# Eight-rotor folding cargo drone

**Who and why**
- Operators of ports, quarries and hospital estates, who send samples and spare parts over short hops.
- They drive the craft out in a van. Their own workshop has hand tools only.

**Cargo**
- Payload 5 kg, as a carton of 400 x 300 x 250 mm in a closed, reusable box that comes with the craft.
- It also takes the buyer's own boxes, of that box's width and height and up to 550 mm long.
- The operator releases the box by remote control after landing. It falls 200 mm at most.
- A power failure must not release it.

**Flight**
- At least 7 minutes of hover with full load, with a fifth of the charge left.
- A loaded craft must come down under control after any one motor stops.
- The operator can stop all motors at any time, whatever the flight control does.

**Size and mass**
- At most 25 kg with batteries and the empty box.
- Open: at most 2.2 m across the turning rotors and 1.0 m high.
- Folded: stands on a van floor of 1.55 x 1.75 m, however the rotors have stopped.

**Handling and service**
- One person folds it without tools and takes nothing off.
- Batteries and box are changed without tools.
- Legs and skids are replaced with hand tools.

**Conditions**
- Dry weather, up to 35 °C, from rough grass.
- Landing shocks of three times the loaded weight.

**Business**
- 50 craft a year.
- A middle-priced professional product: cost matters, but not ahead of safe flight.

## Design

## What the loads come to

I allow 21.8 kg with the empty box, so the craft takes off at 26.8 kg, or 263 N. Each rotor carries 32.9 N in hover. I size motors and arms for 64 N each: 8 x 64 / 263 = 1.95 times the weight.

If the nose motor stops, about 45 N from each side and front diagonal rotor, 40 N from the tail and 20 N from each rear diagonal balance weight, tilt and yaw. Any other loss needs less than 50 N from one rotor.

A landing at three times the weight puts 3 x 263 / 4 = 197 N on each leg.

## Rotors, folding and release

| Choice | Alternative | Why it loses |
|---|---|---|
| 300 mm rotors | 480 mm, which just fills 2.2 m | Needs only about 63 % of the power, but folded axes come within 360 mm, so the blades could strike |
| Arms fold sideways | Arms fold down | Smaller on the floor, but the tail arm hangs to 0.24 m above ground, across battery door and parcel gate. The lock or stop would also carry the lift's bending |
| Two narrow ledges under the box | Two half-width trapdoors | Each door is 198 mm wide. Hanging open under a box at most 200 mm up, they would reach into the grass |

An arm folds 95 degrees; much further and it meets its neighbour's knuckle.

## An arm that bends but doesn't unlock

The inner tube is 25 x 40 x 1.5 mm carbon. At the post's key holes, 64 N x 675 mm = 43 N m gives about 34 MPa, before the rise at the holes' edges. The outer tube is 15 x 20 x 2; 64 N x 401 mm = 26 N m gives about 47 MPa.

The hinge pin is upright, 10 mm across and hollow. Lift puts 64 x 453 = 29 N m on it. The bushes' centres are 23.5 mm apart, so each takes 1.23 kN, or 12 MPa on 10 x 10 mm.

Two 4 mm dowels, 19 mm apart, lock the fold. They see the motor's reaction: 1.2 N m / 19 mm = 63 N each. Their slots in the tongue are 0.3 mm longer along the arm than across it, so bending leaves them free. A thumb on the red cap pushes them out 5.5 mm against an 11 to 15 N spring. Until they are home, the lower cap hangs visibly clear.

## Centre frame, hull and legs

Two plates 45 mm apart hold eight milled clamps. The upper plate squeezes each tube onto its clamp's floor. The lower plate spreads the controllers' heat and stands on four posts, so the hull carries none of the rotors' lift.

Legs are 22 x 1.5 mm tube leaning 15.8 degrees. A hard landing bends them with 197 N x 136 mm = 27 N m at the shoulder, or 58 MPa. Posts and cross rails share 197 N x 214 mm = 42 N m; alone, a 20 x 1.5 mm rail would see 112 MPa. On one skid, all this could double. Two M4 screws free a side's pair of legs with its skid.

## Holding and dropping the box

The ledges' pads reach 18 mm under the box. Its estimated 7.2 kg puts 35 N on each ledge, 22 mm inside the pivot; the link acts 13 mm from that pivot and so carries about 60 N. On a 7 mm crank that is at most 0.42 N m, or twice that if one ledge bore the whole box, against the servo's 3.2 N m stall. Shut, the crank lies 10 degrees past centre against a stop, so weight holds the ledge shut without power.

Gate and nose bar each slide out 60 mm once their two thumb screws are loosened, which opens the cradle from 498 to 618 mm.

## Drive, power and wiring

| Item | Needed | Available |
|---|---|---|
| Motor torque | 0.53 N m hover, 1.04 at 64 N | 0.7 rated, 1.2 peak |
| Motor current at peak torque, 400 rpm/V | 1.2 / 0.0239 = 50 A | motor 55 A, controller 60 A |
| Speed | 15,000 rpm | 44.4 x 400 = 17,760 rpm unloaded |
| Pack current | 8 x 50 = 400 A | 22 Ah x 25 C = 550 A; sockets 200 A, 400 A peak |

Motors, rotors, controllers, packs, servos, fans and latches are bought. Two 22.2 V packs slide in through the tail door and plug themselves in, in series.

Phase wires run inside the arms and pass beside the hinge pin on the inside of the fold, so folding slackens them. Servo leads run down inside the uprights. A stop unit with its own receiver sits between autopilot and controllers and cuts all eight signals. Its own converter feeds it from the power board, with the autopilot's feed as reserve. Two fans blow past packs and controllers; the air leaves by slots in the hull floor.

## Making fifty a year

Fifty craft justify simple forming tools, but no injection moulds.

| Pieces | Material | Process | What it asks |
|---|---|---|---|
| Arms, legs, rails, skids | carbon tube | bought cut and drilled | sockets with 0.2 to 0.3 mm bond gap a side |
| Forks, tongues | aluminium 7075 | milled | cutter radii in pockets |
| Clamps, motor mounts | aluminium 6061 | milled | the same |
| Lower, upper plate | 6061, 7075 | laser | the lower's dowel holes finished in a jig |
| Hull halves | ABS | vacuum-formed | 16 degree skirt, 3 degree tub draft |
| Shoulders | A356 | investment-cast, T6 | leg sockets reamed afterwards |
| Cradle fittings, skid tees | PA12 | powder-printed | hollowed where solid isn't needed |
| Uprights, bars | 6063 tube | sawn, drilled; side bars slotted | straight cuts |
| Ledges, battery tray | 5052 | laser, bent | constant bend radii |
| Hinge pins | stainless 420 | turned, hardened, ground | plain diameters |
| Gate; box rims | acetal; PP | routed; sawn profile | flat; mitred |

## Assembly and service

1. Bond the landing gear's top frame in a jig, screw in the legs and pin the skids.
2. Build the cradle down from the side rails.
3. Set the hull on the posts, then the lower plate with clamps, controllers and tray.
4. Fit the finished arms, pull the wires and close the upper plate.
5. Screw on the canopy from below; fit gate and nose bar.

Packs and box go in last, through latched doors.

## Check against the brief

| Target | Verdict |
|---|---|
| 5 kg; carton 400 x 300 x 250 | Met: opening 452 x 357, 306 high; ledges 46 MPa in a hard landing, see below |
| Own boxes to 550 mm | Met: 618 mm |
| Remote release; fall 200 mm | Fall met: 175 mm. Release under load to be tested |
| Held without power | Met by the past-centre crank |
| 7 min hover, a fifth left | To be tested: 0.8 x 22 Ah / 132 A = 8.0 min |
| One motor out | Thrust suffices; control to be tested. The hardest-worked motors run slightly above rated torque, so land at once |
| Independent stop | Met by its wiring, to be tested: own receiver, and own converter from the power board, which gives 5 V x 1 A = 5 W where the unit needs 0.5 W. Supplied through the autopilot alone, it would fail with that as soon as its back-up capacitor ran out |
| 25 kg | Met by estimate: 21.8 kg |
| 2.2 m across, 1.0 m high | Met: 2.02 m over the diagonal rotors, 0.91 m |
| Folded 1.55 x 1.75 m | Met: 1.37 x 1.54 m |
| One person folds it, no tools | No tools or removal needed; one-person handling to be tested |
| Batteries and box without tools | Met for packs and boxes: four thumb screws set the cradle to another length, where plain M4 screws would take a hex key. Their grip is to be tested; a slide that slips stops at its slot's end, and the craft's own box stays on its pads |
| Legs and skids with hand tools | Met: M4 screws and spring pins |
| Landing at three times weight | Ledges 46 MPa, see below; legs 58 MPa and cross rails up to 112 MPa, or twice that on one skid. The posts' share and the tubes' strength are to be worked out; ledges, rails, castings, bonds and printed tees to be tested |
| Dry weather, 35 °C, rough grass | Cooling to be tested, and so are take-off and landing on rough grass; the ledges hang 161 mm above the ground |
| 50 a year | Processes suit it |
| Middle price | Not costed |

The ledge is soft beside its welds, with yield near 90 MPa. In 2.5 mm sheet I estimate 81 MPa at three times the payload. With the box's own mass it would be 81 x 7.2 / 5 = 117 MPa, so a hard landing could bend the ledge and drop the box. So the sheet is 4 mm thick. Bending stress falls with the square of the thickness, to 117 x (2.5 x 2.5) / (4 x 4) = 46 MPa; even if it fell only in proportion, it would be 117 x 2.5 / 4 = 73 MPa. This costs 0.14 kg for the pair. The ledge is the first piece to load-test.

Weak spots I accept:
- Small rotors cost flight time.
- Each arm needs room from the next, so folding takes two rounds, and blades may need turning on the way.
- The box's walls lie behind its rims, so it can shift 13 mm between gate and nose bar.

Open points:
- Ledges, the stop unit's supply and the grip of the cradle's slides: no release until all three are tested. The table's other tests and sums, and a costing, must come before release too.

design.py (build123d, millimetres) builds the pieces and their assembly, and ends with product, the parts list, where each made piece names the folder of its shop programs. Its other words: bodies: what moves as one, the first standing still; joins: how the copies of a body hold; joints: a tree, each at 0 in the pose drawn; stops: copies that meet at the end of a range; loops: pins that close a linkage; followers: pushed along until they touch; springs: their two ends; cables: drawn only; order: each copy with the way it comes from, and how far; show: about six seconds of the product at work; carries: the load of its use; yearly: how many are made in a year; spec: the ratings, loads, sizes and flows of such a product; drives: what moves each axis; tools: tool points with their payload; balances: it walks, flies, swims or balances. Part 1 of 4:

FILE: design.py
"""Eight-rotor folding cargo drone. X runs to the nose, Y to the left, Z up."""

import functools
import math

from build123d import *

# Arms, legs, rails and skids are carbon tube, bought cut and drilled. The centre plates are aluminium, to spread the speed controllers' heat

# ---- Arms: sizes along an arm count from its hinge
ARM_Z = 720
SPLAY = 37.7  # of the diagonal arms, from X
CORNER_X, CORNER_Y = 290, 288  # hinges of the diagonal arms
NOSE_HINGE, SIDE_HINGE, TAIL_HINGE = 418, 364, 377
REACH, NOSE_REACH = 453, 420  # hinge to rotor axis
INNER_W, INNER_H, INNER_WALL, INNER_R = 25, 40, 1.5, 3
INNER_LONG, INNER_SHORT = 251, 205
OUTER_W, OUTER_H, OUTER_WALL, OUTER_R = 15, 20, 2, 3.5
BOND, CAST_BOND = 0.4, 0.6  # play across a socket that takes drawn tube: cut or printed, and as cast
EDGE, THREAD_LEAD, LEAD_IN = 0.4, 0.7, 0.5  # chamfers of machined edges, of threads, and of what takes a mating piece
DOWEL_PRESS, DOWEL_PLAY, REAMED = 0.02, 0.03, 0.2  # a dowel's hole is reamed under or over, and drilled so much smaller
KEEPER_D, KEEPER_IN, KEEPER_HOLE, KEEPER_SEAT = 4, 9, 4.2, 8  # a screw from below keys each bonded end of a tube
ARMS = [  # hinge x, y, heading, inner tube, reach, blade angle
    (NOSE_HINGE, 0, 0, INNER_LONG, NOSE_REACH, 108),
    (CORNER_X, CORNER_Y, SPLAY, INNER_LONG, REACH, 144),
    (0, SIDE_HINGE, 90, INNER_SHORT, REACH, 18),
    (-CORNER_X, CORNER_Y, 180 - SPLAY, INNER_LONG, REACH, 33),
    (-TAIL_HINGE, 0, 180, INNER_SHORT, REACH, 72),
    (-CORNER_X, -CORNER_Y, 180 + SPLAY, INNER_LONG, REACH, 145),
    (0, -SIDE_HINGE, 270, INNER_SHORT, REACH, 160),
    (CORNER_X, -CORNER_Y, -SPLAY, INNER_LONG, REACH, 36),
]

# ---- Knuckle
FOLD = 95  # beyond this an arm meets its neighbour's knuckle
KNUCKLE_W, KNUCKLE_H = 29, 44
FORK_BACK, FORK_WEB, FORK_GAP, LUG_R = 29, 18, 34, 16
SPIGOT_L, SPIGOT_R = 28, 2
WAY_W, WAY_H, WAY_R = 17, 27, 5.5  # wire way through the fork
TONGUE_H, TONGUE_TAIL, TONGUE_RELIEF = 33.9, 17.5, 15.3
TONGUE_CREST, TONGUE_END, TONGUE_TIP_H = 21, 52, 24
CHEEK_BACK, CHEEK_END, CHEEK_H, CHEEK_DEEP = 8, 36, 22, 0.6  # the U-shaped panel in each side
WINDOW_END, WINDOW_H, WINDOW_FLOOR, WIRE_BORE, WIRE_BORE_END = 17, 13, -4.5, 12, 6
TONGUE_SOCKET = 26
TOOL_R = 3.2  # inside corners left by the cutter
PIN_D, PIN_PLAY, PIN_PRESS, PIN_BORE, PIN_FLOOR = 10, 0.04, 0.02, 8, -19  # the hollow hinge pin
PIN_HEAD, PIN_HEAD_H, PIN_SEAT = 12, 1, 12.5
BUSH_D, BUSH_L, BUSH_SUNK = 12, 10, 0.2

# ---- The fold's lock: a thumb on the red cap pushes the lock cap's two pins out of the tongue, and a spring draws them in again.
# The lock cap lies on the fork only when they are home; until then it hangs clear and the red cap stays down.
CAP_L, CAP_W, CAP_H, LOCK_CAP_H, LOCK_TRAVEL = 26, 13, 8.5, 10, 5.5
LOCK_R, LOCK_D, LOCK_L, LOCK_DEEP = 9.5, 4, 20, 6  # the pins, and their seats in the tongue
LOCK_PLAY, LOCK_FLOAT = 0.06, 0.3  # open, the pins stand in slots along the arm, so that its bending leaves them free; folded, in wider holes
ROD_D, ROD_PLAY, ROD_LEAD, ROD_WAY, ROD_TAP, CAP_WEB = 5, 0.1, 0.3, 5.2, 8, 6  # the rod from cap to cap
SPRING_D, SPRING_WIRE, SPRING_COILS, SPRING_FREE, SPRING_L = 7.4, 0.8, 20, 56, 38  # 11 N locked, 15 N pressed

# ---- Motor mount: sizes count from the rotor axis, at the arm's middle
MOUNT_BACK, MOUNT_FRONT, MOUNT_FLOOR, MOUNT_W, MOUNT_LOW = 49, 23, 26, 21, -16
DECK_D, DECK_T, DECK_TOP, DECK_BORE = 47, 3, 12, 16
STRUT_W, STRUT_T, STRUT_TOP, KEEL_W = 9, 2.5, 22, 10
LEAD_W, LEAD_H, LEAD_Z, LEAD_END, LINER_L, LINER_T = 10, 8, 4, 20.5, 10, 0.8  # lined window for the phase wires
MOTOR_PCD, VENT_R, VENT_D = 30, 16, 8  # four M4

# ---- Motor: heights count from the mount's deck
MOTOR_D, MOTOR_H, MOTOR_ROUND = 53, 31.5, 6
BASE_FOOT, BASE_H, BASE_TUBE, BASE_TOP, BASE_PILOT_H = 45, 6, 20, 26, 2
BELL_LOW, BELL_BORE, BELL_ROOF = 6.5, 45.7, 26.5
AIR_HOLES, AIR_HOLE_D, AIR_HOLE_R = 6, 6, 15.5  # air goes in beside the hub, past the coils, and out through the base
STATOR_D, STATOR_H, STATOR_LOW, STATOR_TEETH = 45, 15, 8.5, 12
SHAFT_D, PILOT_D, PILOT_H = 8, 6, 4
ROTOR_D, ROTOR_PITCH, HUB_D, HUB_H, HUB_PCD = 300, 152, 22, 4, 15
BLADE = [(8, 13, 3.4, 0), (22, 17, 3.4, 14), (38, 26, 3.4, 27), (60, 31, 3.2, None), (85, 30, 2.8, None), (110, 26, 2.2, None), (132, 19, 1.5, None), (ROTOR_D / 2, 8, 0.7, None)]  # radius, chord, thickness, angle if not that of the pitch
AEROFOIL, CAMBER = [(1, 0.06), (0.7, 0.31), (0.3, 0.5), (0.08, 0.35)], 0.04  # share of the chord, and of the thickness to each side; the camber gives no lift at -4 degrees
TOP_RPM, PEAK_THRUST = 15000, 64  # twice a rotor's share of the loaded craft, which hovers at 10,600 rpm and 0.53 N m

# ---- Centre frame
VOLTS, HOVER_AMPS = 44.4, 132
PLATE_T, UPPER_T, CLAMP_FLOOR, CLAMP_L, CLAMP_WEB, PILLAR_D, CLAMP_TAP = 2, 3, 5, 50, 2, 8, 7
CLAMP_GAP, DECK_GAP = INNER_W + BOND, CLAMP_FLOOR + INNER_H  # across the channel, and between the plates
CLAMP_H = DECK_GAP - 0.3  # short of the upper plate, so that its screws squeeze the tube
ROOT_SCREW, DRIVER_HOLE, POST_KEY_HOLE = (8, 6), 6, 11.5
CLAMP_DOWEL, CLAMP_DOWELS = 3, [(PILLAR_D / 2, 0), (CLAMP_L - PILLAR_D / 2, 0)]
AIMING_HOLE = 3.2  # the inner dowel places a clamp; the outer one only aims it, in a wider hole
PILLARS = [(x, side * (CLAMP_GAP + PILLAR_D) / 2) for x in (PILLAR_D / 2, CLAMP_L - PILLAR_D / 2) for side in (-1, 1)]
UPPER_Z = ARM_Z + INNER_H / 2  # underside of the upper plate
LOWER_Z = UPPER_Z - DECK_GAP - PLATE_T  # underside of the lower plate
PLATE_TIP, PLATE_NOTCHES = 24, [(146, 72, 20), (30, 124, 12)]  # x, y, radius
PLATE_WAY, AIR_WAY_AT = 44, (80, 46)  # holes in the lower plate: one for the main leads, and four for cooling air
STANDOFF_D, STANDOFF_AT = 7, (139, 56)
POST_S, POST_D, POST_NECK, POST_LOW, POST_STEP, POST_BORE, POST_HOLLOW, POST_TAP = 222, 20, 15, 585, 662, 14, 55, 16
POST_X = CORNER_X - POST_S * math.cos(math.radians(SPLAY))
POST_Y = CORNER_Y - POST_S * math.sin(math.radians(SPLAY))
POST_IN = FORK_BACK + INNER_LONG - POST_S  # from the arm's root
COLLAR_D, SPACER_D, NECK_HOLE, NECK_FILLET = 23, 20, 15.5, 1
WASHER_T, WASHER_SQUEEZE = 6, 1  # rubber: it presses the hull onto the collar, while the screw seats metal on metal
PACK_L, PACK_W, PACK_H, PACK_R, PACK_Y = 240, 90, 61, 4, 47
HANDLE_L, HANDLE_W, HANDLE_BAR, HANDLE_LOW, HANDLE_H = 41, 80, 9, 17, 14  # the shut door stands just behind it
TRAY_T, TRAY_BEND, TRAY_W, TRAY_Z, TRAY_LIP, TRAY_STOP, TRAY_STOP_W = 1.5, 2, 186, 599, 19, 32, 170
TRAY_TAIL, TRAY_NOSE, TRAY_SILL, TRAY_SILL_W = -154.5, 126, 11, 156  # the floor's ends, and the edge that is turned down behind the door
TRAY_SCREWS_X, TRAY_SCREW_Y, TRAY_EAR, TRAY_NOTCH = (97, 118), 104, 40, 12
TRAY_WINDOWS = [(-76, -8, 14, 54, 8), (8, 76, 14, 54, 8)]  # in its sides
LANE_X, LANE_L, LANE_PLAY, LANE_LEAD = -15, 250, 0.6, 12  # the rib between the packs and the rails over them
RIB_T, RIB_H, RIB_TABS, RIB_TAB_L = 3, 12, (-100, 0, 100), 20
PACK_RAIL_W, PACK_RAIL_H, PACK_RAIL_SCREWS = 10, 9, (-100, 100)
CLINCH = {3: (4.2, 6.3, 1.5), 4: (5.4, 7.9, 2)}  # self-clinching nuts: hole, body, height
ESC_L, ESC_W, ESC_H, ESC_R, ESC_HOLES, ESC_SEAT = 46, 26, 12, 95, 34, 6
POWER_BOARD, POWER_HOLES, BOARD_T, BOARD_UP = 120, 45, 1.6, 8
PAD_R, PAD_PAIR, BATTERY_PAD, SENSE_PLUG, STOP_TAP = 53, 10, (0, 9), (-42, 26), (-50, 20)  # where wires land on the power board
TAP_X, SUPPLY_TAPS, FAN_TAPS = 42, (30, 22, -22, -30), (14, -14)  # and the y of its fused plugs
BATTERY_HOLE, MOTOR_HOLE, PLUG_H = 5.5, 2.6, 7
SUPPLY_IN_X, SUPPLY_INS = 37.5, (41, 17.5, -6, -29.5)  # where wires land on the supply board: each converter's input,
SUPPLY_OUT_X, PILOT_FEED, SERVO_PLUG = -36, 14, (-25, 52)  # and the outputs
SUPPLY_L, SUPPLY_W, SUPPLY_X, SUPPLY_HOLES = 84, 116, 90, (74, 106)
SOCKET_UP, SOCKET_L, SOCKET_W, SOCKET_HOLES, SOCKET_MOUTH, SOCKET_BACK, PLUG_IN = 17, 30, 15, 38, -8, 14, 10  # at the far end of each pack's lane
PILOT_BOX, DAMPER_L, DAMPER_H, DAMPER_AT = (82, 44, 20), 16, 6, (30, 13)
RADIO_BOX, RADIO_AT = (52, 30, 12), (-92, 36)  # the stop unit lies between the two radios
CONVERTER_BOX, CONVERTER_AT = (20, 32, 10), (-53, 77)  # the stop unit's own, between two windows of the upper plate

# ---- Hull: outlines are the left half, from tail to nose
SEAM_Z, SEAM_GAP, FLOOR_Z, TUB_Z, FLOOR_EDGE = 722, 0.3, 680, 575, 4
CANOPY_WALL, HULL_WALL, SKIRT_LEAN, CORNER_R = 1.6, 1.7, 16, 32
SEAM = [(-226, 0), (-204, 84), (-128, 171), (-68, 209), (2, 228), (140, 190), (196, 118), (270, 84)]
FLOOR = [(-212, 0), (-192, 80), (-124, 163), (-62, 188), (2, 199), (126, 171), (182, 110), (228, 74)]
ROOF_Y = (0, 75, 130, 180, 240)
ROOF = [  # x, and the roof's height at each ROOF_Y: a hump that runs out into the nose, on a flatter brim
    (-240, 742, 739, 734, 729, 724), (-175, 785, 774, 753, 743, 736), (-110, 813, 804, 769, 753, 744),
    (-45, 817, 807, 776, 757, 748), (20, 810, 801, 774, 756, 747), (85, 797, 790, 766, 753, 745),
    (150, 781, 777, 756, 746, 740), (215, 765, 762, 748, 738, 732), (280, 748, 747, 740, 732, 726),
]
PANEL_BACK, PANEL_FRONT, PANEL_W, PANEL_FOOT, PANEL_LEAN, PANEL_R = -70, 142, 160, 772, 18, 30
PANEL_FADE, PANEL_TILT, SHOULDER_R = -30, 2.5, 10  # the raised panel grows out of the roof toward the nose
TUB_L, TUB_W, TUB_R, TUB_EDGE, TUB_DRAFT, TUB_CHIN_X, TUB_CHIN = 354, 240, 24, 17, 3, 118, 32
NOTCH_W, NOTCH_H = INNER_W + 2, INNER_H + 2  # round each arm
STAY_IN, STAY_D = 68, 12  # the canopy's six stays
STAYS = [(3, 0.18), (4, 0.39), (6, 0.42)]  # side of SEAM, and how far along it; a driver passes between tub and cradle
MAST_X, MAST_Z, MAST_D, MAST_H, MAST_FOOT, MAST_FOOT_H, GNSS_D, GNSS_H = -64, 820, 5, 25, 15, 3, 30, 6
MAST_BORE, MAST_SPIGOT, MAST_SPIGOT_L, MAST_SUNK = 3, 6.2, 4, 3
WHIP_FOOT, WHIP_TIP, WHIP_D, WHIP_HOLE, WHIP_SUNK, WHIP_SEAT = (-198, 37, 766), (-219, 83, 907), 8, 9, 9, 4
BUTTON_AT, BUTTON_D = (206, 26), 12
FAN_Y, FAN_Z, FAN_W, FAN_T, FAN_BORE, FAN_HUB, FAN_BLADES = 47, 649.5, 60, 25, 57, 31, 7  # two fans blow in through the tub's nose wall
FAN_PITCH, FAN_HOLE, FAN_FLANGE, FAN_STRUT, GUARD_T = 50, 4.3, 4, 3, 1  # as on every 60 mm fan
VENT_L, VENT_W = 34, 8  # the air leaves by slots in the floor beside the tub
VENTS = [(x, side * 150) for x in (-88, -72, -56, -16, 0, 16, 56, 72, 88) for side in (-1, 1)]
DRAINS = [(x, side * 30) for x in (-80, 0, 80) for side in (-1, 1)]  # they also air the packs
GROMMET_AT, GROMMET_HOLE, GROMMET_BORE, GROMMET_GROOVE, GROMMET_D, GROMMET_LIP = (62, 78), 12, 8, 2, 16, 2
HATCH_Z, HATCH_W, HATCH_H, HATCH_R, HATCH_SUNK = 587, 194, 90, 6.5, 5  # the recess in the tail
DOOR_W, DOOR_LOW, DOOR_TOP, DOOR_T, DOOR_PIN, DOOR_LATCH_Y = 186, 4.5, 76.5, 6, 3, 47  # a pack passes over the open door, which lies on the sill
DOOR_FLOAT = 0.4  # up and down on its pins, so that the latches draw it onto their seats
LATCH_HOOK, LATCH_PIVOT, LATCH_EYE, LATCH_HOLES = 17, 5, (-6, 4), (-10, -20)  # shut, the bail pulls 1 past centre, and the lever takes over 4 N to lift
LATCH_GIVE = 0.12  # the seat gives so much more at dead centre; it is drawn so, and in use pushes the bail taut
LATCH_W, LATCH_TAIL, LATCH_T, BAIL_W, BAIL_D = 13, 29, 0.8, 20, 1.8
CATCH_HOLE_X, CATCH_PITCH, CATCH_GAP, LEAF_GAP = 6.5, 11, 2, 1  # the gaps count from the edge of gate or door
SEAT_L, SEAT_W, SEAT_T, SEAT_SQUEEZE = 16, 5.5, 3, 0.7  # each latch draws that edge into a rubber seat, with about 100 N

# ---- Landing gear
SKID_Z, SKID_D, SKID_L, SLEEVE_D, TEE_L, TEE_SOCKET_D, TEE_RISE, TEE_FLOOR = 13, 20, 410, 26, 68, 28, 66, 14
TOE_X, TOE_L, TOE_ANGLE, TOE_R = 228, 62, 71, 24
LEG_D, LEG_LEAN = 22, 15.8
LEG_PLAY, LEG_SCREW, LEG_PLUG_L = 0.1, 20, 36  # a leg slides out of its shoulder after one screw
SKID_PIN, SKID_PIN_L, TOE_PIN_X = 3, 24, 175  # spring pins ISO 8752 hold the skid and its ends
RAIL_Z, RAIL_D, RAIL_END, TUBE_WALL = 560, 20, 140, 1.5
KNEE_Y, KNEE_D, KNEE_R, KNEE_IN, KNEE_OUT, KNEE_SOCKET = 211.5, 28, 45, 102, 68, 33
RISER_D, RISER_TOP, GUSSET_T, GUSSET_TOP, GUSSET_END = 26, 625, 6, 600, 197
SIDE_RAIL_Y, SIDE_RAIL_D, STUB_D, STUB_L, STUB_SOCKET = 170, 16, 22, 35, 20
LEG_SPAN = (RAIL_Z - SKID_Z) / math.cos(math.radians(LEG_LEAN))  # knee to skid
SKID_Y = KNEE_Y + LEG_SPAN * math.sin(math.radians(LEG_LEAN))

# ---- Cradle: drawn for the right side (-Y), and turned half round for the left
BAR, BAR_WALL, BAR_R, BAR_PLAY, FITTING = 22, 1.5, 2, 0.4, 28
SLIDE_EDGE, GUIDE, CROSS_GUIDE = 1.5, (8, 4.5), (5, 1.6)  # chamfers for the box: where its rim drops past, and long and deep where it slides in
UPRIGHT_X, CRADLE_Y, UPRIGHT_LOW, UPRIGHT_TOP = 62, 217, 233, 505  # the box's rims pass with 4.5 to each side
BRACKET_W, BRACKET_LOW, BRACKET_KNEE, BRACKET_TOP, BRACKET_EDGE, BRACKET_BACK, BRACKET_CHIN = 156, 470, 519, 574, 209, 157, 544
BRACKET_WINDOW, BRACKET_WINDOW_H = 100, 33
JAW_PLAY, STUD_HOLE, BRACKET_RIVET_Z = 0.2, 5.3, 487
RIVET_D, RIVET_HOLE, RIVET_HEAD = 4, 4.1, 7.5  # ISO 15978
NUT_HOLE, NUT_HEAD, NUT_HEAD_T, NUT_L, NUT_THREAD = 5, 8, 0.8, 8.2, 3.7  # blind rivet nut M3
KNOB_D, KNOB_FLATS, KNOB_H, KNOB_EDGE, KNOB_STUD, KNOB_L = 18, 13, 8, 1, 5, 30
KNOB_KEY, KNOB_KEY_DEEP = 4, 4  # hexagon socket
BELT_Z, CROSS_IN, CROSS_OUT, CROSS_WEB = 349, 33, 42, 2
BAR_FROM = UPRIGHT_X + (BAR + BAR_PLAY) / 2 + CROSS_WEB
MIDDLE_BAR = 2 * (UPRIGHT_X - (BAR + BAR_PLAY) / 2 - CROSS_WEB)
BAR_END, SLIDER_END, ADJUST_SCREW, ADJUST = 228, 122, 160, 60  # the slider, and its screw beyond the ledge's end
BLOCK_SLEEVE, BLOCK_POST, NOSE_SLEEVE, NOSE_END = 200, 234, 218, 244
GATE_X, GATE_T, GATE_LOW, GATE_H, GATE_LAP, GATE_TONGUE, GATE_PIN_Y, GATE_PIN, GATE_LATCH = 260, 6, 311, 70, 211, 44, 212, 3, 20
GATE_PIN_L, GATE_BEVEL = 65, 1.75  # the bevel lets the tongue turn in its block
STRIP_T = 4  # the bar across the nose
CAP_LOW, END_CAP_H = 230.5, 22.5
PIVOT_Y, PIVOT_Z, PIVOT_D, PIVOT_HEAD, PIVOT_HEAD_H, PIVOT_GROOVE, PIVOT_TIP, PIVOT_PLAY, CLIP_SLOT = 212, 240, 5, 9, 1.5, 4, 3, 0.6, 0.9
HANGER_X, HANGER_W, HANGER_T, HANGER_LOW, HANGER_TOP = 82.5, 12, 10, 198, 247
LEDGE_L, LEDGE_T, LEDGE_BEND, LEDGE_LOW, LEDGE_TOP, LEDGE_DIP, LEDGE_DIP_X, LEDGE_TIP = 300, 4, 5, 161, 208, 194, 72, 175  # thick enough for three times the full box
LEDGE_Y = PIVOT_Y + HANGER_T / 2  # its inner face
LEDGE_WINDOWS = [(29, 177, 188), (63, 177, 188), (96, 177, 197), (130, 177, 197)]  # x, from z, to z
LEDGE_WINDOW_W = 25
PAD_L, PAD_W, PAD_T, PAD_RAMP, PAD_X, PAD_Y, PAD_SCREWS = 48, 25, 10, 30, 113, 193, (-6, 6)  # slippery, and ramped at both ends
TIE_Z, TIE_D, LEVER_X, LEVER_T, LEVER_EYE = 214, 4, 7.5, 4, (229, 215)
LEVER_LOW, LEVER_TOE = 171, 4  # the lever's foot runs down behind the post between two windows, to the ledge's unbroken strip
SERVO_Z, CRANK_R, LINK_T, LINK_PIN, LINK_EYE, LINK_WAIST = 287, 7, 2.5, 4, 9, 5
PAST_CENTRE = 10  # shut, the crank stands this far beyond its line to the lever's eye
CRANK_LEAN = math.degrees(math.atan2(LEVER_EYE[0] - CRADLE_Y, SERVO_Z - LEVER_EYE[1])) + PAST_CENTRE
HORN_FACE, HORN_D, HORN_T, SERVO_EARS = 17, 20, 4, [(x, y) for x in (-34.85, 14.65) for y in (-5, 5)]  # standard servo, 40 x 20
SADDLE_T, SADDLE_PLAY = 5, 0.2
HOUSING_LOW, HOUSING_TOP, HOUSING_D, HOUSING_R, HOUSING_WALL, COVER_T = 254, 335, 27, 5, 2, 2
HOUSING_W = 2 * UPRIGHT_X - BAR - BAR_PLAY
COVER_SCREWS_Z, HOUSING_BOSS_X, WIRE_HOLE, WIRE_HOLE_Z, SENSOR_AT = (262, 327), 45, 10, 306, (28, 272)

# ---- Box
PAYLOAD_KG = 5
BOX_X, BOX_L, BOX_W, BOX_LOW, BOX_H = -5, 492, 397, 175, 337
RIM_H, RIM_WALL, RIM_FLANGE, RIM_LIP, PANEL_T, FLOOR_T, LID_SUNK = 37, 3.5, 20, 2, 1.5, 3, 23
RIM_RAMP, RIM_LAND = 8, 0.3  # under the top rim: it centres the box as it drops through the cradle
LID_BEAD, FINGER_HOLE, FINGER_IN = 1, 22, 45  # the lid snaps under a bead in the top rim

M3_SEAT, M3_SUNK = 6.5, 6.72  # for button and countersunk heads
M3_CLEAR, M4_CLEAR, M5_CLEAR, M6_CLEAR = 3.4, 4.5, 5.5, 6.6
PITCH = {2.5: 0.45, 3: 0.5, 4: 0.7, 5: 0.8, 6: 1}
X, Y, Z = Vector(1, 0, 0), Vector(0, 1, 0), Vector(0, 0, 1)
ON_FLOOR = (Align.CENTER, Align.CENTER, Align.MIN)
CUT = Mode.SUBTRACT
ENDS = (-1, 1)


# ---- Features that many pieces share
def block(x0, x1, y0, y1, z0, z1, mode=Mode.ADD):
    with Locations(((x0 + x1) / 2, (y0 + y1) / 2, (z0 + z1) / 2)):
        Box(abs(x1 - x0), abs(y1 - y0), abs(z1 - z0), mode=mode)


def boss(at, way, d, length, mode=Mode.ADD):
    with Locations(Plane(at, z_dir=way)):
        Cylinder(d / 2, length, align=ON_FLOOR, mode=mode)


def bore(at, way, d, depth):
    boss(at, way, d, depth, CUT)


def tapped(at, way, d, depth):
    """A blind thread, drilled three pitches deeper."""
    bore(at, way, d, depth)
    bore(at, way, d - PITCH[d], depth + 3 * PITCH[d])


def sunk_m3(at, way, depth):
    """Seat and clearance hole for ISO 10642 M3."""
    with Locations(Plane(at, z_dir=-Vector(way))):
        CounterSinkHole(M3_CLEAR / 2, M3_SUNK / 2, depth, 90)


def sunk_rivet(at, way, depth):
    with Locations(Plane(at, z_dir=-Vector(way))):
        CounterSinkHole(RIVET_HOLE / 2, RIVET_HEAD / 2, depth, 120)


def lead_in(at, way, d, size=LEAD_IN):
    with Locations(Plane(at, z_dir=way)):
        Cone(d / 2 + size, d / 2, size, align=ON_FLOOR, mode=CUT)


def rounded(corners):
    """A face through corners (x, y) or (x, y, radius)."""
    clockwise = sum(a[0] * b[1] - b[0] * a[1] for a, b in zip(corners, corners[1:] + corners[:1])) < 0
    with BuildSketch() as sketch:
        Polygon(*[c[:2] for c in corners[:: -1 if clockwise else 1]], align=None)
        for x, y, radius in (c for c in corners if len(c) > 2 and c[2]):
            fillet(sketch.vertices().sort_by_distance((x, y, 0))[0], radius)
    return sketch.face()


def prism(plane, corners, start, end, mode=Mode.ADD):
    extrude(plane.offset(start) * rounded(corners), amount=end - start, dir=plane.z_dir, mode=mode)


def oblong(x0, x1, y0, y1, radius=0):
    return [(x0, y0, radius), (x1, y0, radius), (x1, y1, radius), (x0, y1, radius)]


def socket_lead_in(at, way, across, wide, high, radius=0):
    """The chamfer round an oblong socket's mouth."""
    x, y = wide / 2 + LEAD_IN, high / 2 + LEAD_IN
    outline = rounded(oblong(-x, x, -y, y, radius and radius + LEAD_IN))
    extrude(Plane(at, x_dir=across, z_dir=way) * outline, amount=2 * LEAD_IN, taper=45, mode=CUT)


def bevel(plane, corner, along_x, along_y, start, end):
    """Takes a corner off, so far along each of the plane's axes."""
    x, y = corner
    prism(plane, [(x, y), (x + along_x, y), (x, y + along_y)], start, end, CUT)


def turned(corners):
    """A solid of revolution about Z through corners (radius, z) or (radius, z, fillet)."""
    revolve(Plane.XZ * rounded(corners), Axis.Z)


def four(x, y):
    return [(x, y), (-x, y), (-x, -y), (x, -y)]


def polar(radius, angle):
    return radius * math.cos(math.radians(angle)), radius * math.sin(math.radians(angle))


def spot(place, x=0, y=0, z=0):
    return (place * Pos(x, y, z)).position


def facing(at, way):
    return Location(Plane(at, z_dir=way))


# ---- Where things stand
HINGES = [Location((x, y, ARM_Z), (0, 0, heading)) for x, y, heading, *_ in ARMS]
ROOTS = [hinge * Pos(-FORK_BACK - arm[3], 0, -INNER_H / 2 - CLAMP_FLOOR) for hinge, arm in zip(HINGES, ARMS)]
TIPS = [hinge * Pos(arm[4], 0, 0) for hinge, arm in zip(HINGES, ARMS)]
MOTORS = [tip * Pos(0, 0, DECK_TOP) for tip in TIPS]
ROTORS = [motor * Rot(0, 0, arm[5] - arm[2]) for motor, arm in zip(MOTORS, ARMS)]
ESC_ANGLES = [math.degrees(math.atan2(root.position.Y, root.position.X)) for root in ROOTS]
ESCS = [Rot(0, 0, angle) * Pos(ESC_R, 0, LOWER_Z + PLATE_T) for angle in ESC_ANGLES]
SIDES = [Rot(0, 0, 0), Rot(0, 0, 180)]
POSTS = four(POST_X, POST_Y)
LEG_WAY = Vector(0, -math.sin(math.radians(LEG_LEAN)), -math.cos(math.radians(LEG_LEAN)))
LEG_INWARD = X.cross(LEG_WAY)
FANS = [Location((TUB_L / 2 - (FLOOR_Z - FAN_Z) * math.tan(math.radians(TUB_DRAFT)), side * FAN_Y, FAN_Z), (0, 90 + TUB_DRAFT, 0)) for side in (1, -1)]  # on the wall's outer face
FAN_CORNERS = four(FAN_PITCH / 2, FAN_PITCH / 2)
FAN_SCREWS = [fan * Pos(x, y, 0) for fan in FANS for x, y in FAN_CORNERS]
HATCH = Location((-TUB_L / 2 + (FLOOR_Z - HATCH_Z) * math.tan(math.radians(TUB_DRAFT)), 0, HATCH_Z), (0, -TUB_DRAFT, 0))
WHIPS = [facing(foot, tip - foot) * Pos(0, 0, -WHIP_SUNK) for side in (1, -1) for foot, tip in [[Vector(x, side * y, z) for x, y, z in (WHIP_FOOT, WHIP_TIP)]]]
LATCHES = [Location(Plane((-GATE_X, GATE_LAP + CATCH_GAP - LATCH_HOOK, GATE_LOW + GATE_H / 2 + side * GATE_LATCH), x_dir=Y, z_dir=-X)) for side in (1, -1)]
LATCHES += [HATCH * Location(Plane((HATCH_SUNK, side * DOOR_LATCH_Y, DOOR_TOP + CATCH_GAP - LATCH_HOOK), x_dir=Z, z_dir=-X)) for side in (1, -1)]
CATCHES = [latch * Pos(LATCH_HOOK, 0, 0) for latch in LATCHES]
SEATS = [catch * Location(Plane((-CATCH_GAP - SEAT_SQUEEZE, 0, -leaf / 2), x_dir=Y, z_dir=X)) for catch, leaf in zip(CATCHES, (GATE_T, GATE_T, DOOR_T, DOOR_T))]
SERVO = Location(Plane((LEVER_X + LEVER_T - HORN_FACE, -CRADLE_Y, SERVO_Z), x_dir=-Z, z_dir=X))
CRANK = SERVO * Rot(0, 0, -CRANK_LEAN)
CRANK_PIN, LEVER_PIN = spot(CRANK, CRANK_R, 0, HORN_FACE), Vector(LEVER_X + LEVER_T, -LEVER_EYE[0], LEVER_EYE[1])
LINK, LINK_L = Location(Plane(CRANK_PIN, x_dir=LEVER_PIN - CRANK_PIN, z_dir=X)), (LEVER_PIN - CRANK_PIN).length


def stay_places():
    places = []
    for index, share in STAYS:
        for side in (1, -1):
            a, b = (Vector(x, side * y, SEAM_Z) for x, y in SEAM[index : index + 2])
            outward = Z.cross(b - a).normalized() * side
            places.append(Location(Plane(a + (b - a) * share - outward * STAY_IN, x_dir=outward, z_dir=Z)))
    return places


STAY_PLACES = stay_places()


# ---- Hull
def hull_sides(half):
    """Start, middle and outward normal of each side of the whole outline."""
    points = [Vector(x, y) for x, y in half] + [Vector(x, -y) for x, y in half[:0:-1]]
    return [(a, (a + b) / 2, Z.cross(b - a).normalized()) for a, b in zip(points, points[1:] + points[:1])]


def hull_outline(half, z, insets):
    """The whole outline at height z, each side moved inward by its inset."""
    sides, corners = hull_sides(half), []
    for index, (here, _, second) in enumerate(sides):
        first, a, b = sides[index - 1][2], insets[index - 1], insets[index]
        turn = first.cross(second).Z
        corner = here - Z.cross(first * b - second * a) / turn
        corners.append((corner.X, corner.Y, CORNER_R + math.copysign(1, turn) * (a + b) / 2))
    return Pos(0, 0, z) * rounded(corners)


HULL_SLOPES = [(top - low).dot(out) / (SEAM_Z - FLOOR_Z) for (_, top, out), (_, low, _) in zip(hull_sides(SEAM), hull_sides(FLOOR))]


@functools.cache
def roof(rise):
    """All that lies under the canopy's roof, raised by rise."""
    with BuildPart() as under:
        for x, *heights in ROOF:
            with BuildSketch(Plane.YZ.offset(x)):
                with BuildLine():
                    left = [(y, z + rise) for y, z in zip(ROOF_Y, heights)]
                    crown = Spline(*[(-y, z) for y, z in left[:0:-1]], *left)
                    Polyline(crown @ 1, (ROOF_Y[-1], FLOOR_Z), (-ROOF_Y[-1], FLOOR_Z), crown @ 0)
                make_face()
        loft()
    return under.part


@functools.cache
def canopy_body(wall=0, below=0):
    """The canopy as a solid, less wall all round, and carried on below the seam."""
    lean = math.tan(math.radians(SKIRT_LEAN))
    inset, drop = wall * math.hypot(1, lean), 1.06 * wall
    with BuildPart() as panel:
        with BuildSketch(Plane.XY.offset(PANEL_FOOT)):
            with Locations(((PANEL_BACK + PANEL_FRONT) / 2, 0)):
                RectangleRounded(PANEL_FRONT - PANEL_BACK - 2 * wall, PANEL_W - 2 * wall, PANEL_R - wall)
        extrude(amount=MAST_Z + 5 - PANEL_FOOT, taper=PANEL_LEAN)
        add(roof(-drop).rotate(Axis((PANEL_FADE, 0, MAST_Z - 10), -Y), PANEL_TILT), mode=Mode.INTERSECT)
    with BuildPart() as body:
        extrude(hull_outline(SEAM, SEAM_Z - below, [inset - below * lean] * len(HULL_SLOPES)), amount=MAST_Z - SEAM_Z, taper=SKIRT_LEAN)
        add(roof(-drop), mode=Mode.INTERSECT)
        fillet(body.faces().filter_by(GeomType.BSPLINE)[0].edges(), SHOULDER_R - wall)
        add(panel.part)
        with Locations((MAST_X, 0, MAST_Z - 6 - wall)):  # flat seat for the mast
            Cone(MAST_FOOT + 10, MAST_FOOT - 3, 6, align=ON_FLOOR)
    return body.part


def arm_notches():
    for hinge, arm in zip(HINGES, ARMS):
        with Locations(hinge * Pos(-FORK_BACK - arm[3] / 2, 0, 0)):
            Box(arm[3], NOTCH_W, NOTCH_H, mode=CUT)


def make_canopy():
    with BuildPart() as canopy:
        add(canopy_body())
        add(canopy_body(CANOPY_WALL, 1), mode=CUT)
        split(bisect_by=Plane.XY.offset(SEAM_Z + SEAM_GAP))
        arm_notches()
        bore((MAST_X, 0, MAST_Z), -Z, M6_CLEAR, 5)
        for whip in WHIPS:
            with Locations(whip):
                Cylinder(WHIP_HOLE / 2, 3 * WHIP_SUNK, align=ON_FLOOR, mode=CUT)
    return canopy.part


@functools.cache
def lower_body(wall=0, above=0):
    """The lower hull as a solid, less wall all round, and carried on above the seam."""
    taper = math.tan(math.radians(TUB_DRAFT))
    with BuildPart() as tub:
        with BuildSketch(Plane.XY.offset(SEAM_Z)):
            grow = (SEAM_Z - FLOOR_Z) * taper - wall
            RectangleRounded(TUB_L + 2 * grow, TUB_W + 2 * grow, TUB_R + grow)
        extrude(amount=TUB_Z + wall - SEAM_Z, taper=TUB_DRAFT)
        chin = TUB_CHIN_X - wall * math.tan(math.radians(TUB_CHIN / 2))
        rise = TUB_Z + wall + (TUB_L / 2 + 20 - chin) * math.tan(math.radians(TUB_CHIN))
        prism(Plane.XZ, [(-TUB_L, TUB_Z + wall), (chin, TUB_Z + wall, 2 * TUB_R - wall), (TUB_L / 2 + 20, rise), (TUB_L / 2 + 20, SEAM_Z + 1), (-TUB_L, SEAM_Z + 1)], -TUB_W, TUB_W, Mode.INTERSECT)
        belly = [face for face in tub.faces() if face.normal_at().Z < -0.5]
        fillet([edge for face in belly for edge in face.edges() if sum(edge in other.edges() for other in belly) == 1], TUB_EDGE - wall)
    with BuildPart() as body:
        floor = hull_outline(FLOOR, FLOOR_Z + wall, [wall * (math.hypot(1, slope) - slope) for slope in HULL_SLOPES])
        loft([floor, hull_outline(SEAM, SEAM_Z + above, [wall * math.hypot(1, slope) - above * slope for slope in HULL_SLOPES])], ruled=True)
        fillet(body.faces().sort_by(Axis.Z)[0].edges(), FLOOR_EDGE - wall)
        add(tub.part)
    return body.part


def hatch_outline(play=0):
    return oblong(play - HATCH_W / 2, HATCH_W / 2 - play, play, HATCH_H - play, HATCH_R - play)


HULL_HOLES = [  # x, y, diameter, height of the outer face
    *[(x, y, NECK_HOLE, FLOOR_Z) for x, y in POSTS],
    *[(stay.position.X, stay.position.Y, M3_CLEAR, FLOOR_Z) for stay in STAY_PLACES],
    *[(x, y, VENT_D, TUB_Z) for x, y in DRAINS],
    (*BUTTON_AT, BUTTON_D + 0.2, FLOOR_Z),
    *[(side * GROMMET_AT[0], -side * GROMMET_AT[1], GROMMET_HOLE + 0.1, TUB_Z) for side in (1, -1)],
]


def vent_slots():
    with BuildSketch(Plane.XY.offset(FLOOR_Z)) as slots:
        with Locations(*VENTS):
            SlotOverall(VENT_L, VENT_W, rotation=90)
    return slots.sketch


def make_lower_hull():
    with BuildPart() as hull:
        add(lower_body())
        add(lower_body(HULL_WALL, 2), mode=CUT)
        arm_notches()
        prism(Plane(HATCH * Plane.YZ.location), hatch_outline(), -2, 6, CUT)
        for x, y, d, z in HULL_HOLES:
            bore((x, y, z), Z, d, 2 * HULL_WALL)
        extrude(vent_slots(), amount=2 * HULL_WALL, mode=CUT)
        for fan in FANS:
            bore(spot(fan, z=-HULL_WALL / 2) - X * 2 * HULL_WALL, X, FAN_BORE, 4 * HULL_WALL)
        with Locations(*FAN_SCREWS):
            Cylinder(M5_CLEAR / 2, 4 * HULL_WALL, mode=CUT)
    return hull.part


def make_canopy_stay():
    """Bonded to the canopy's skirt; its foot stands on the lower hull's floor."""
    foot, low, top = FLOOR_Z + HULL_WALL - SEAM_Z, 3, 20
    lean = math.tan(math.radians(SKIRT_LEAN))
    skirt = STAY_IN - CANOPY_WALL * math.hypot(1, lean)
    with BuildPart() as stay:
        boss((0, 0, foot), Z, STAY_D, top - foot)
        prism(Plane.XZ, [(0, -12), (skirt - 3, low), (skirt - 1 - top * lean, top), (0, top)], -1.5, 1.5)
        prism(Plane.XZ, [(skirt - low * lean, low), (skirt - top * lean, top), (skirt - 3 - top * lean, top), (skirt - 3 - low * lean, low)], -8, 8)
        bore((0, 0, foot), Z, 4, 9)
    return stay.part


def make_antenna_seat():
    """Bonded under the canopy's tail; it gives each whip a face square to it."""
    with BuildPart() as seat:
        for whip in WHIPS:
            with Locations(whip * Pos(0, 0, -WHIP_SEAT)):
                Cylinder(WHIP_D + 1, 26, align=ON_FLOOR)
        middle = spot(WHIPS[0], z=4)
        block(middle.X - 2, middle.X + 6, -middle.Y, middle.Y, middle.Z - 3, middle.Z + 20)
        add(canopy_body(CANOPY_WALL, 1), mode=Mode.INTERSECT)
        for whip in WHIPS:
            with Locations(whip):
                Cylinder(WHIP_D / 2 + 0.3, 30, align=ON_FLOOR, mode=CUT)
                Cylinder(3.2, 2 * WHIP_SEAT + 1, mode=CUT)
    return seat.part


def latch_places(piece, latches):
    """For each latch, two holes for its catch's inserts and a recess for its seat, in a piece that stands at this place."""
    for index in latches:
        for side in ENDS:
            with Locations(piece.inverse() * CATCHES[index] * Location((CATCH_HOLE_X, side * CATCH_PITCH / 2, 0), (180, 0, 0))):
                Cylinder(3.5 / 2, 8, align=ON_FLOOR, mode=CUT)
        with Locations(piece.inverse() * SEATS[index]):
            Box(SEAT_L + 0.5, SEAT_W + 0.5, SEAT_T, align=ON_FLOOR, mode=CUT)


def make_latch_seat():  # drawn at its free thickness
    return panel(SEAT_L, SEAT_W, SEAT_T)


def make_door_frame():
    """Bonded into the tail of the tub; X points into the hull, Z up its wall."""
    back = HATCH_SUNK + DOOR_T + 2
    with BuildPart() as frame:
        prism(Plane.YZ, hatch_outline(BOND / 2), 0, back)
        block(HULL_WALL, back, -DOOR_W / 2, DOOR_W / 2, DOOR_TOP, HATCH_H + 3)  # lip behind the wall
        prism(Plane.YZ, [(-DOOR_W / 2, DOOR_LOW), (DOOR_W / 2, DOOR_LOW), (DOOR_W / 2, HATCH_H - 1.5, 12), (-DOOR_W / 2, HATCH_H - 1.5, 12)], 0, HATCH_SUNK, CUT)
        block(0, HATCH_SUNK + DOOR_T, -DOOR_W / 2, DOOR_W / 2, DOOR_LOW, DOOR_TOP + LEAF_GAP, CUT)
        block(0, back, -DOOR_W / 2, DOOR_W / 2, DOOR_LOW, DOOR_TOP - 1, CUT)
        bore((HATCH_SUNK + DOOR_T / 2, -HATCH_W / 2, DOOR_LOW + 0.4 + DOOR_T / 2), Y, DOOR_PIN + BOND / 2, HATCH_W)
        latch_places(HATCH, (2, 3))
    return frame.part


def make_battery_door():
    low, half, heel = DOOR_LOW + 0.4, DOOR_W / 2 - 0.4, DOOR_T / 2 - 0.05
    with BuildPart() as door:
        prism(Plane.XZ, [(HATCH_SUNK, low, heel), (HATCH_SUNK + DOOR_T, low, heel), (HATCH_SUNK + DOOR_T, DOOR_TOP), (HATCH_SUNK, DOOR_TOP)], -half, half)
        bevel(Plane.XZ, (HATCH_SUNK + DOOR_T, DOOR_TOP), -2, -SEAT_SQUEEZE, -half, half)  # to ride onto the seats
        for side in (-1, 1):
            with BuildSketch(Plane((HATCH_SUNK + DOOR_T / 2, side * half, low + DOOR_T / 2), x_dir=Z, z_dir=-side * Y)):
                SlotCenterToCenter(2 * DOOR_FLOAT, DOOR_PIN + 0.3)
            extrude(amount=9, mode=CUT)
        for latch in LATCHES[2:]:
            for x in LATCH_HOLES:
                sunk_m3(spot(HATCH.inverse() * latch, x, 0, -DOOR_T), -X, DOOR_T)
    return door.part


def make_post():
    r, neck, step, top = POST_D / 2, POST_NECK / 2, POST_STEP - POST_LOW, LOWER_Z - POST_LOW
    with BuildPart() as post:
        turned([(0, 0), (r - EDGE, 0), (r, EDGE), (r, step), (neck, step, NECK_FILLET), (neck, top - EDGE), (neck - EDGE, top), (0, top)])
        bore((0, 0, 0), Z, POST_BORE, POST_HOLLOW)
        tapped((0, 0, top), -Z, 6, POST_TAP)
    return post.part


def make_post_collar():
    with BuildPart() as collar:
        boss((0, 0, 0), Z, COLLAR_D, FLOOR_Z - POST_STEP)
        Hole(NECK_HOLE / 2)
        lead_in((0, 0, 0), Z, NECK_HOLE, NECK_FILLET)
    return collar.part


SPACER_H = LOWER_Z - FLOOR_Z - HULL_WALL - WASHER_T + WASHER_SQUEEZE


def neck_ring(high):
    with BuildPart() as ring:
        boss((0, 0, 0), Z, SPACER_D, high)
        Hole(NECK_HOLE / 2)
    return ring.part


def make_post_washer():  # drawn at its free thickness
    return neck_ring(WASHER_T)


def make_post_spacer():
    return neck_ring(SPACER_H)


# ---- Centre frame
def plate_corners(lower):
    """A point for each arm, and a notch between neighbours. The lower plate reaches out over the posts."""
    notches = sorted(((*p, radius) for x, y, radius in PLATE_NOTCHES for p in four(x, y)), key=lambda p: math.atan2(p[1], p[0]) % math.tau)
    corners = []
    for index, (root, notch) in enumerate(zip(ROOTS, notches)):
        tip = [(CLAMP_L + 2, -PLATE_TIP, 5), (CLAMP_L + 2, PLATE_TIP, 5)]
        if lower and index % 2:
            tip[1:1] = [(POST_IN + SPACER_D / 2, side * POST_NECK / 2, 5) for side in ENDS]
        corners += [(spot(root, x, y).X, spot(root, x, y).Y, radius) for x, y, radius in tip] + [notch]
    return corners


def centre_plate(lower, holes, windows):
    with BuildPart() as plate:
        with BuildSketch():
            add(rounded(plate_corners(lower)))
            screws = [(spot(root, *pillar).X, spot(root, *pillar).Y) for root in ROOTS for pillar in PILLARS] + four(*STANDOFF_AT)
            for d, places in [(M3_CLEAR, screws), *holes]:
                with Locations(*places):
                    Circle(d / 2, mode=CUT)
            for x, y, long, wide in windows:
                with Locations((x, y)):
                    RectangleRounded(long, wide, 3, mode=CUT)
        extrude(amount=PLATE_T if lower else UPPER_T)
    return plate.part


ESC_SCREWS = [esc * Pos(side * ESC_HOLES / 2, 0, 0) for esc in ESCS for side in (-1, 1)]
POWER_POSTS = four(POWER_HOLES / 2, POWER_HOLES / 2)
SUPPLY_POSTS = [(SUPPLY_X + x, y) for x, y in four(SUPPLY_HOLES[0] / 2, SUPPLY_HOLES[1] / 2)]
TRAY_SCREWS = [place for x in TRAY_SCREWS_X for place in four(x, TRAY_SCREW_Y)]
INNER_DOWELS, OUTER_DOWELS = ([tuple(spot(root, *dowel))[:2] for root in ROOTS] for dowel in CLAMP_DOWELS)
SERVO_WAYS = [polar(112, angle) for angle in (-75, 105)]  # the cradle's cables pass the lower plate here


def make_lower_plate():
    holes = [(M3_CLEAR, POWER_POSTS), (CLINCH[3][0], [tuple(screw.position)[:2] for screw in ESC_SCREWS]), (M4_CLEAR, TRAY_SCREWS), (M6_CLEAR, POSTS)]
    holes += [(CLAMP_DOWEL + DOWEL_PLAY, INNER_DOWELS), (AIMING_HOLE, OUTER_DOWELS), (GROMMET_HOLE, SERVO_WAYS), (PLATE_WAY, [(0, 0), *four(*AIR_WAY_AT)])]
    return centre_plate(True, holes, [])


def make_upper_plate():
    holes = [(M3_CLEAR, SUPPLY_POSTS), (DRIVER_HOLE + 0.5, [tuple(spot(root, *ROOT_SCREW))[:2] for root in ROOTS]), (20, [(-124, 0)])]
    windows = [(0, side * 82, 84, 76) for side in (-1, 1)] + [(SUPPLY_X - 4, 0, 56, 80)] + [(-86, side * 82, 44, 36) for side in (-1, 1)] + [(86, side * 84, 44, 32) for side in (-1, 1)]
    return centre_plate(False, holes, windows)


def clamp_plan():
    with BuildSketch() as plan:
        with Locations((CLAMP_L / 2, 0)):
            RectangleRounded(CLAMP_L, CLAMP_GAP + 2 * PILLAR_D, PILLAR_D / 2 - 1)
        with Locations(*[(CLAMP_L / 2, side * (CLAMP_GAP / 2 + CLAMP_WEB + PILLAR_D)) for side in ENDS]):
            RectangleRounded(CLAMP_L - 2 * PILLAR_D, 2 * PILLAR_D, WAY_R, mode=CUT)
    return plan.sketch


def make_root_clamp():
    """The upper plate squeezes the arm's tube onto the channel's floor; one screw keeps the arm in while that plate is off."""
    with BuildPart() as clamp:
        extrude(clamp_plan(), amount=CLAMP_H)
        block(0, CLAMP_L, -CLAMP_GAP / 2, CLAMP_GAP / 2, CLAMP_FLOOR, CLAMP_H, CUT)
        for side in ENDS:
            bevel(Plane.YZ, (side * CLAMP_GAP / 2, CLAMP_H), side * LEAD_IN, -LEAD_IN, 0, CLAMP_L)
        bore((*ROOT_SCREW, 0), Z, 3, CLAMP_FLOOR)
        for x, y in CLAMP_DOWELS:
            bore((x, y, 0), Z, CLAMP_DOWEL - DOWEL_PRESS, CLAMP_FLOOR)
            lead_in((x, y, 0), Z, CLAMP_DOWEL - DOWEL_PRESS, EDGE)
        for x, y in PILLARS:
            tapped((x, y, 0), Z, 3, CLAMP_TAP)
            tapped((x, y, CLAMP_H), -Z, 3, CLAMP_TAP)
    return clamp.part


def make_standoff():
    return tapped_rod(STANDOFF_D, DECK_GAP, CLAMP_TAP)


RIB_SLOTS = [oblong(LANE_X + x - (RIB_TAB_L + BOND) / 2, LANE_X + x + (RIB_TAB_L + BOND) / 2, -(RIB_T + BOND) / 2, (RIB_T + BOND) / 2) for x in RIB_TABS]
TRAY_GAPS = [(TRAY_EAR - TRAY_NOSE, TRAY_NOSE - TRAY_EAR), (TRAY_TAIL - TRAY_EAR, -TRAY_NOSE)]  # between and behind the ears
PACK_RAIL_Z = PACK_H + LANE_PLAY + PACK_RAIL_H / 2


def socket_holes():
    """Windows and screw holes in the tray's stop, about the sockets' height."""
    with BuildSketch() as holes:
        with GridLocations(2 * PACK_Y, 0, 2, 1):
            RectangleRounded(SOCKET_L + BOND, SOCKET_W + BOND, 3)
            with GridLocations(SOCKET_HOLES, 0, 2, 1):
                Circle(M3_CLEAR / 2)
    return holes.sketch

def make_battery_tray():
    """A channel that hangs from the lower plate by four ears, and reaches to the door's sill. The origin is on its floor, under the packs' middle."""
    t, r, half, top = TRAY_T, TRAY_BEND, TRAY_W / 2, LOWER_Z - TRAY_Z
    left = [(half + t, -t, r + t), (half + t, top - t, r), (half + TRAY_LIP, top - t), (half + TRAY_LIP, top), (half, top, r + t), (half, 0, r)]
    stop, sill = TRAY_NOSE + r, TRAY_TAIL - r
    with BuildPart() as tray:
        prism(Plane.YZ, left + [(-c[0], *c[1:]) for c in left[::-1]], TRAY_TAIL, TRAY_NOSE)
        prism(Plane.XZ, [(0, -t), (stop + t, -t, r + t), (stop + t, TRAY_STOP), (stop, TRAY_STOP), (stop, 0, r), (0, 0)], -TRAY_STOP_W / 2, TRAY_STOP_W / 2)
        prism(Plane.XZ, [(0, 0), (sill - t, 0, r + t), (sill - t, -TRAY_SILL), (sill, -TRAY_SILL), (sill, -t, r), (0, -t)], -TRAY_SILL_W / 2, TRAY_SILL_W / 2)
        extrude([rounded(slot) for slot in RIB_SLOTS], amount=t, dir=-Z, mode=CUT)
        extrude(Plane((stop, 0, SOCKET_UP), x_dir=Y, z_dir=X) * socket_holes(), amount=t, mode=CUT)
        for x0, x1 in TRAY_GAPS:
            prism(Plane.XZ, oblong(x0, x1, top - TRAY_NOTCH, top + TRAY_NOTCH, 3), -TRAY_W, TRAY_W, CUT)
        for x0, x1, z0, z1, radius in TRAY_WINDOWS:
            prism(Plane.XZ, oblong(x0, x1, z0, z1, radius), -half - t, half + t, CUT)
        for x in PACK_RAIL_SCREWS:
            bore((LANE_X + x, -TRAY_W, PACK_RAIL_Z), Y, M3_CLEAR, 2 * TRAY_W)
        for x, y in TRAY_SCREWS:
            bore((x, y, top), -Z, CLINCH[4][0], t)
    return tray.part


def make_pack_rib():
    """Its tabs are bonded into the tray's floor."""
    half = LANE_L / 2
    with BuildPart() as rib:
        block(-half, half, -RIB_T / 2, RIB_T / 2, 0, RIB_H)
        for x, y in four(1, 1):
            bevel(Plane.XY, (x * half, y * RIB_T / 2), -x * LANE_LEAD, -y * RIB_T / 3, 0, RIB_H)
        for x in RIB_TABS:
            block(x - RIB_TAB_L / 2, x + RIB_TAB_L / 2, -RIB_T / 2, RIB_T / 2, -TRAY_T, 0)
    return rib.part


def make_pack_rail():
    """It keeps a pack down. The origin is on the tray's side, and Y points inward."""
    half, high = LANE_L / 2, PACK_RAIL_H / 2
    with BuildPart() as rail:
        block(-half, half, 0, PACK_RAIL_W, -high, high)
        for end in ENDS:
            bevel(Plane.XZ, (end * half, -high), -end * LANE_LEAD, high, -PACK_RAIL_W, 0)
        for x in PACK_RAIL_SCREWS:
            bore((x, 0, 0), Y, 4, PACK_RAIL_W)
    return rail.part


# ---- Arms
def box_tube(wide, high, wall, radius, length):
    with BuildPart() as tube:
        with BuildSketch(Plane.YZ):
            RectangleRounded(wide, high, radius)
            RectangleRounded(wide - 2 * wall, high - 2 * wall, radius - wall, mode=CUT)
        extrude(amount=length)
    return tube.part


def make_inner_tube(length):
    with BuildPart() as tube:
        add(box_tube(INNER_W, INNER_H, INNER_WALL, INNER_R, length))
        for side, d in ((-1, M3_CLEAR), (1, DRIVER_HOLE)):  # for the root's screw and its key
            bore((*ROOT_SCREW, side * INNER_H / 2), -side * Z, d, INNER_WALL)
        bore((length - SPIGOT_L / 2, 0, 0), -Z, KEEPER_HOLE, INNER_H)
        if length == INNER_LONG:  # the post's screw and its key pass here
            bore((POST_IN, 0, -INNER_H / 2), Z, POST_KEY_HOLE, INNER_H)
    return tube.part


def make_long_inner_tube():
    return make_inner_tube(INNER_LONG)


def make_short_inner_tube():
    return make_inner_tube(INNER_SHORT)


def outer_length(reach):
    return reach - TONGUE_SOCKET - MOUNT_FLOOR


def make_outer_tube(reach=REACH):
    with BuildPart() as tube:
        add(box_tube(OUTER_W, OUTER_H, OUTER_WALL, OUTER_R, outer_length(reach)))
        for x in (KEEPER_IN, outer_length(reach) - KEEPER_IN):
            bore((x, 0, 0), -Z, KEEPER_HOLE, OUTER_H)
    return tube.part


def make_nose_outer_tube():
    return make_outer_tube(NOSE_REACH)


HALF = KNUCKLE_W / 2
SPIGOT_W, SPIGOT_H = INNER_W - 2 * INNER_WALL - BOND, INNER_H - 2 * INNER_WALL - BOND
SPIGOT = oblong(-SPIGOT_W / 2, SPIGOT_W / 2, -SPIGOT_H / 2, SPIGOT_H / 2, SPIGOT_R)
WIRE_WAY = oblong(-WAY_W / 2, WAY_W / 2, -WAY_H / 2, WAY_H / 2, WAY_R)
CAP_PLAN = oblong(-CAP_L / 2, CAP_L / 2, -CAP_W / 2, CAP_W / 2, 5)
FORK_PLAN = [(-FORK_BACK, -HALF), (HALF, -HALF), (HALF, HALF, LUG_R), (-FORK_BACK, HALF)]
FOLD_STOP = [((HALF - y * math.cos(math.radians(FOLD))) / math.sin(math.radians(FOLD)), y) for y in (0, HALF)]
TONGUE_FREE = [(-FORK_WEB, -HALF), (HALF, -HALF), (HALF, 0), *FOLD_STOP, (-FORK_WEB, HALF)]  # where the lugs lie and sweep
TONGUE_SIDE = [(-TONGUE_TAIL, -KNUCKLE_H / 2), (TONGUE_CREST, -KNUCKLE_H / 2, 8), (TONGUE_END, -TONGUE_TIP_H / 2, 1), (TONGUE_END, TONGUE_TIP_H / 2, 1), (TONGUE_CREST, KNUCKLE_H / 2, 8), (-TONGUE_TAIL, KNUCKLE_H / 2)]
CHEEK = [(-CHEEK_BACK, -CHEEK_H / 2, TOOL_R), (CHEEK_END, -CHEEK_H / 2, 10.5), (CHEEK_END, CHEEK_H / 2, 10.5), (-CHEEK_BACK, CHEEK_H / 2, TOOL_R)]
WINDOW = [(-FORK_BACK, -WINDOW_H / 2), (WINDOW_END, -WINDOW_H / 2, TOOL_R), (WINDOW_END, WINDOW_H / 2, TOOL_R), (-FORK_BACK, WINDOW_H / 2)]
OUTER_SOCKET = oblong(-(OUTER_W + BOND) / 2, (OUTER_W + BOND) / 2, -(OUTER_H + BOND) / 2, (OUTER_H + BOND) / 2, TOOL_R)
LOCK_PINS = [(end * LOCK_R, 0) for end in ENDS]
LOCK_SLOT_W, LOCK_SLOT_L = LOCK_D + LOCK_PLAY, LOCK_D + LOCK_PLAY + LOCK_FLOAT
FOLDED_D, FOLDED_HOLES = LOCK_D + LOCK_FLOAT, [polar(end * LOCK_R, -FOLD) for end in ENDS]
FORK_KEEPER, TONGUE_KEEPER, MOUNT_KEEPER = -FORK_BACK - SPIGOT_L / 2, TONGUE_SOCKET + KEEPER_IN, -MOUNT_FLOOR - KEEPER_IN
CAP_FOOT, CAP_UNDER = PIN_FLOOR + SPRING_L, KNUCKLE_H / 2 + LOCK_TRAVEL  # the red cap's neck, from the spring up
CAP_TOP, LOCK_CAP_LOW = CAP_UNDER + CAP_H, -KNUCKLE_H / 2 - LOCK_CAP_H
ROD_L = CAP_TOP - LOCK_CAP_LOW - 2 * CAP_WEB
PIN_R, PIN_TIGHT, PIN_END, PIN_UNDER = (PIN_D - PIN_PLAY) / 2, (PIN_D + PIN_PRESS) / 2, 0.2 - KNUCKLE_H / 2, KNUCKLE_H / 2 - PIN_HEAD_H


def make_fork():
    """Open, the square corners of its lugs meet the tongue's shoulders; folded, their sides do."""
    back = -FORK_BACK - SPIGOT_L
    with BuildPart() as fork:
        prism(Plane.XY, FORK_PLAN, -KNUCKLE_H / 2, KNUCKLE_H / 2)
        block(-FORK_WEB, HALF, -HALF, HALF, -FORK_GAP / 2, FORK_GAP / 2, CUT)
        prism(Plane.YZ, SPIGOT, back, -FORK_BACK)
        chamfer(fork.edges().group_by(Axis.X)[0], EDGE)
        prism(Plane.YZ, WIRE_WAY, back, -FORK_WEB, CUT)
        Hole(PIN_D / 2)
        bore((0, 0, PIN_UNDER), Z, PIN_SEAT, PIN_HEAD_H)
        lead_in((0, 0, PIN_UNDER), -Z, PIN_D, EDGE)
        for side in ENDS:
            bevel(Plane.XZ, (HALF, side * FORK_GAP / 2), -LEAD_IN, side * LEAD_IN, -HALF, HALF)
        for x, y in LOCK_PINS:
            bore((x, y, 0), -Z, LOCK_D + DOWEL_PLAY, KNUCKLE_H / 2)
            lead_in((x, y, -KNUCKLE_H / 2), Z, LOCK_D + DOWEL_PLAY, EDGE)
        bore((FORK_KEEPER, 0, 0), -Z, KEEPER_D, KNUCKLE_H / 2)
    return fork.part


def lock_slot(margin=0):
    with BuildSketch() as slot:
        SlotOverall(LOCK_SLOT_L + 2 * margin, LOCK_SLOT_W + 2 * margin)
    return slot.face()
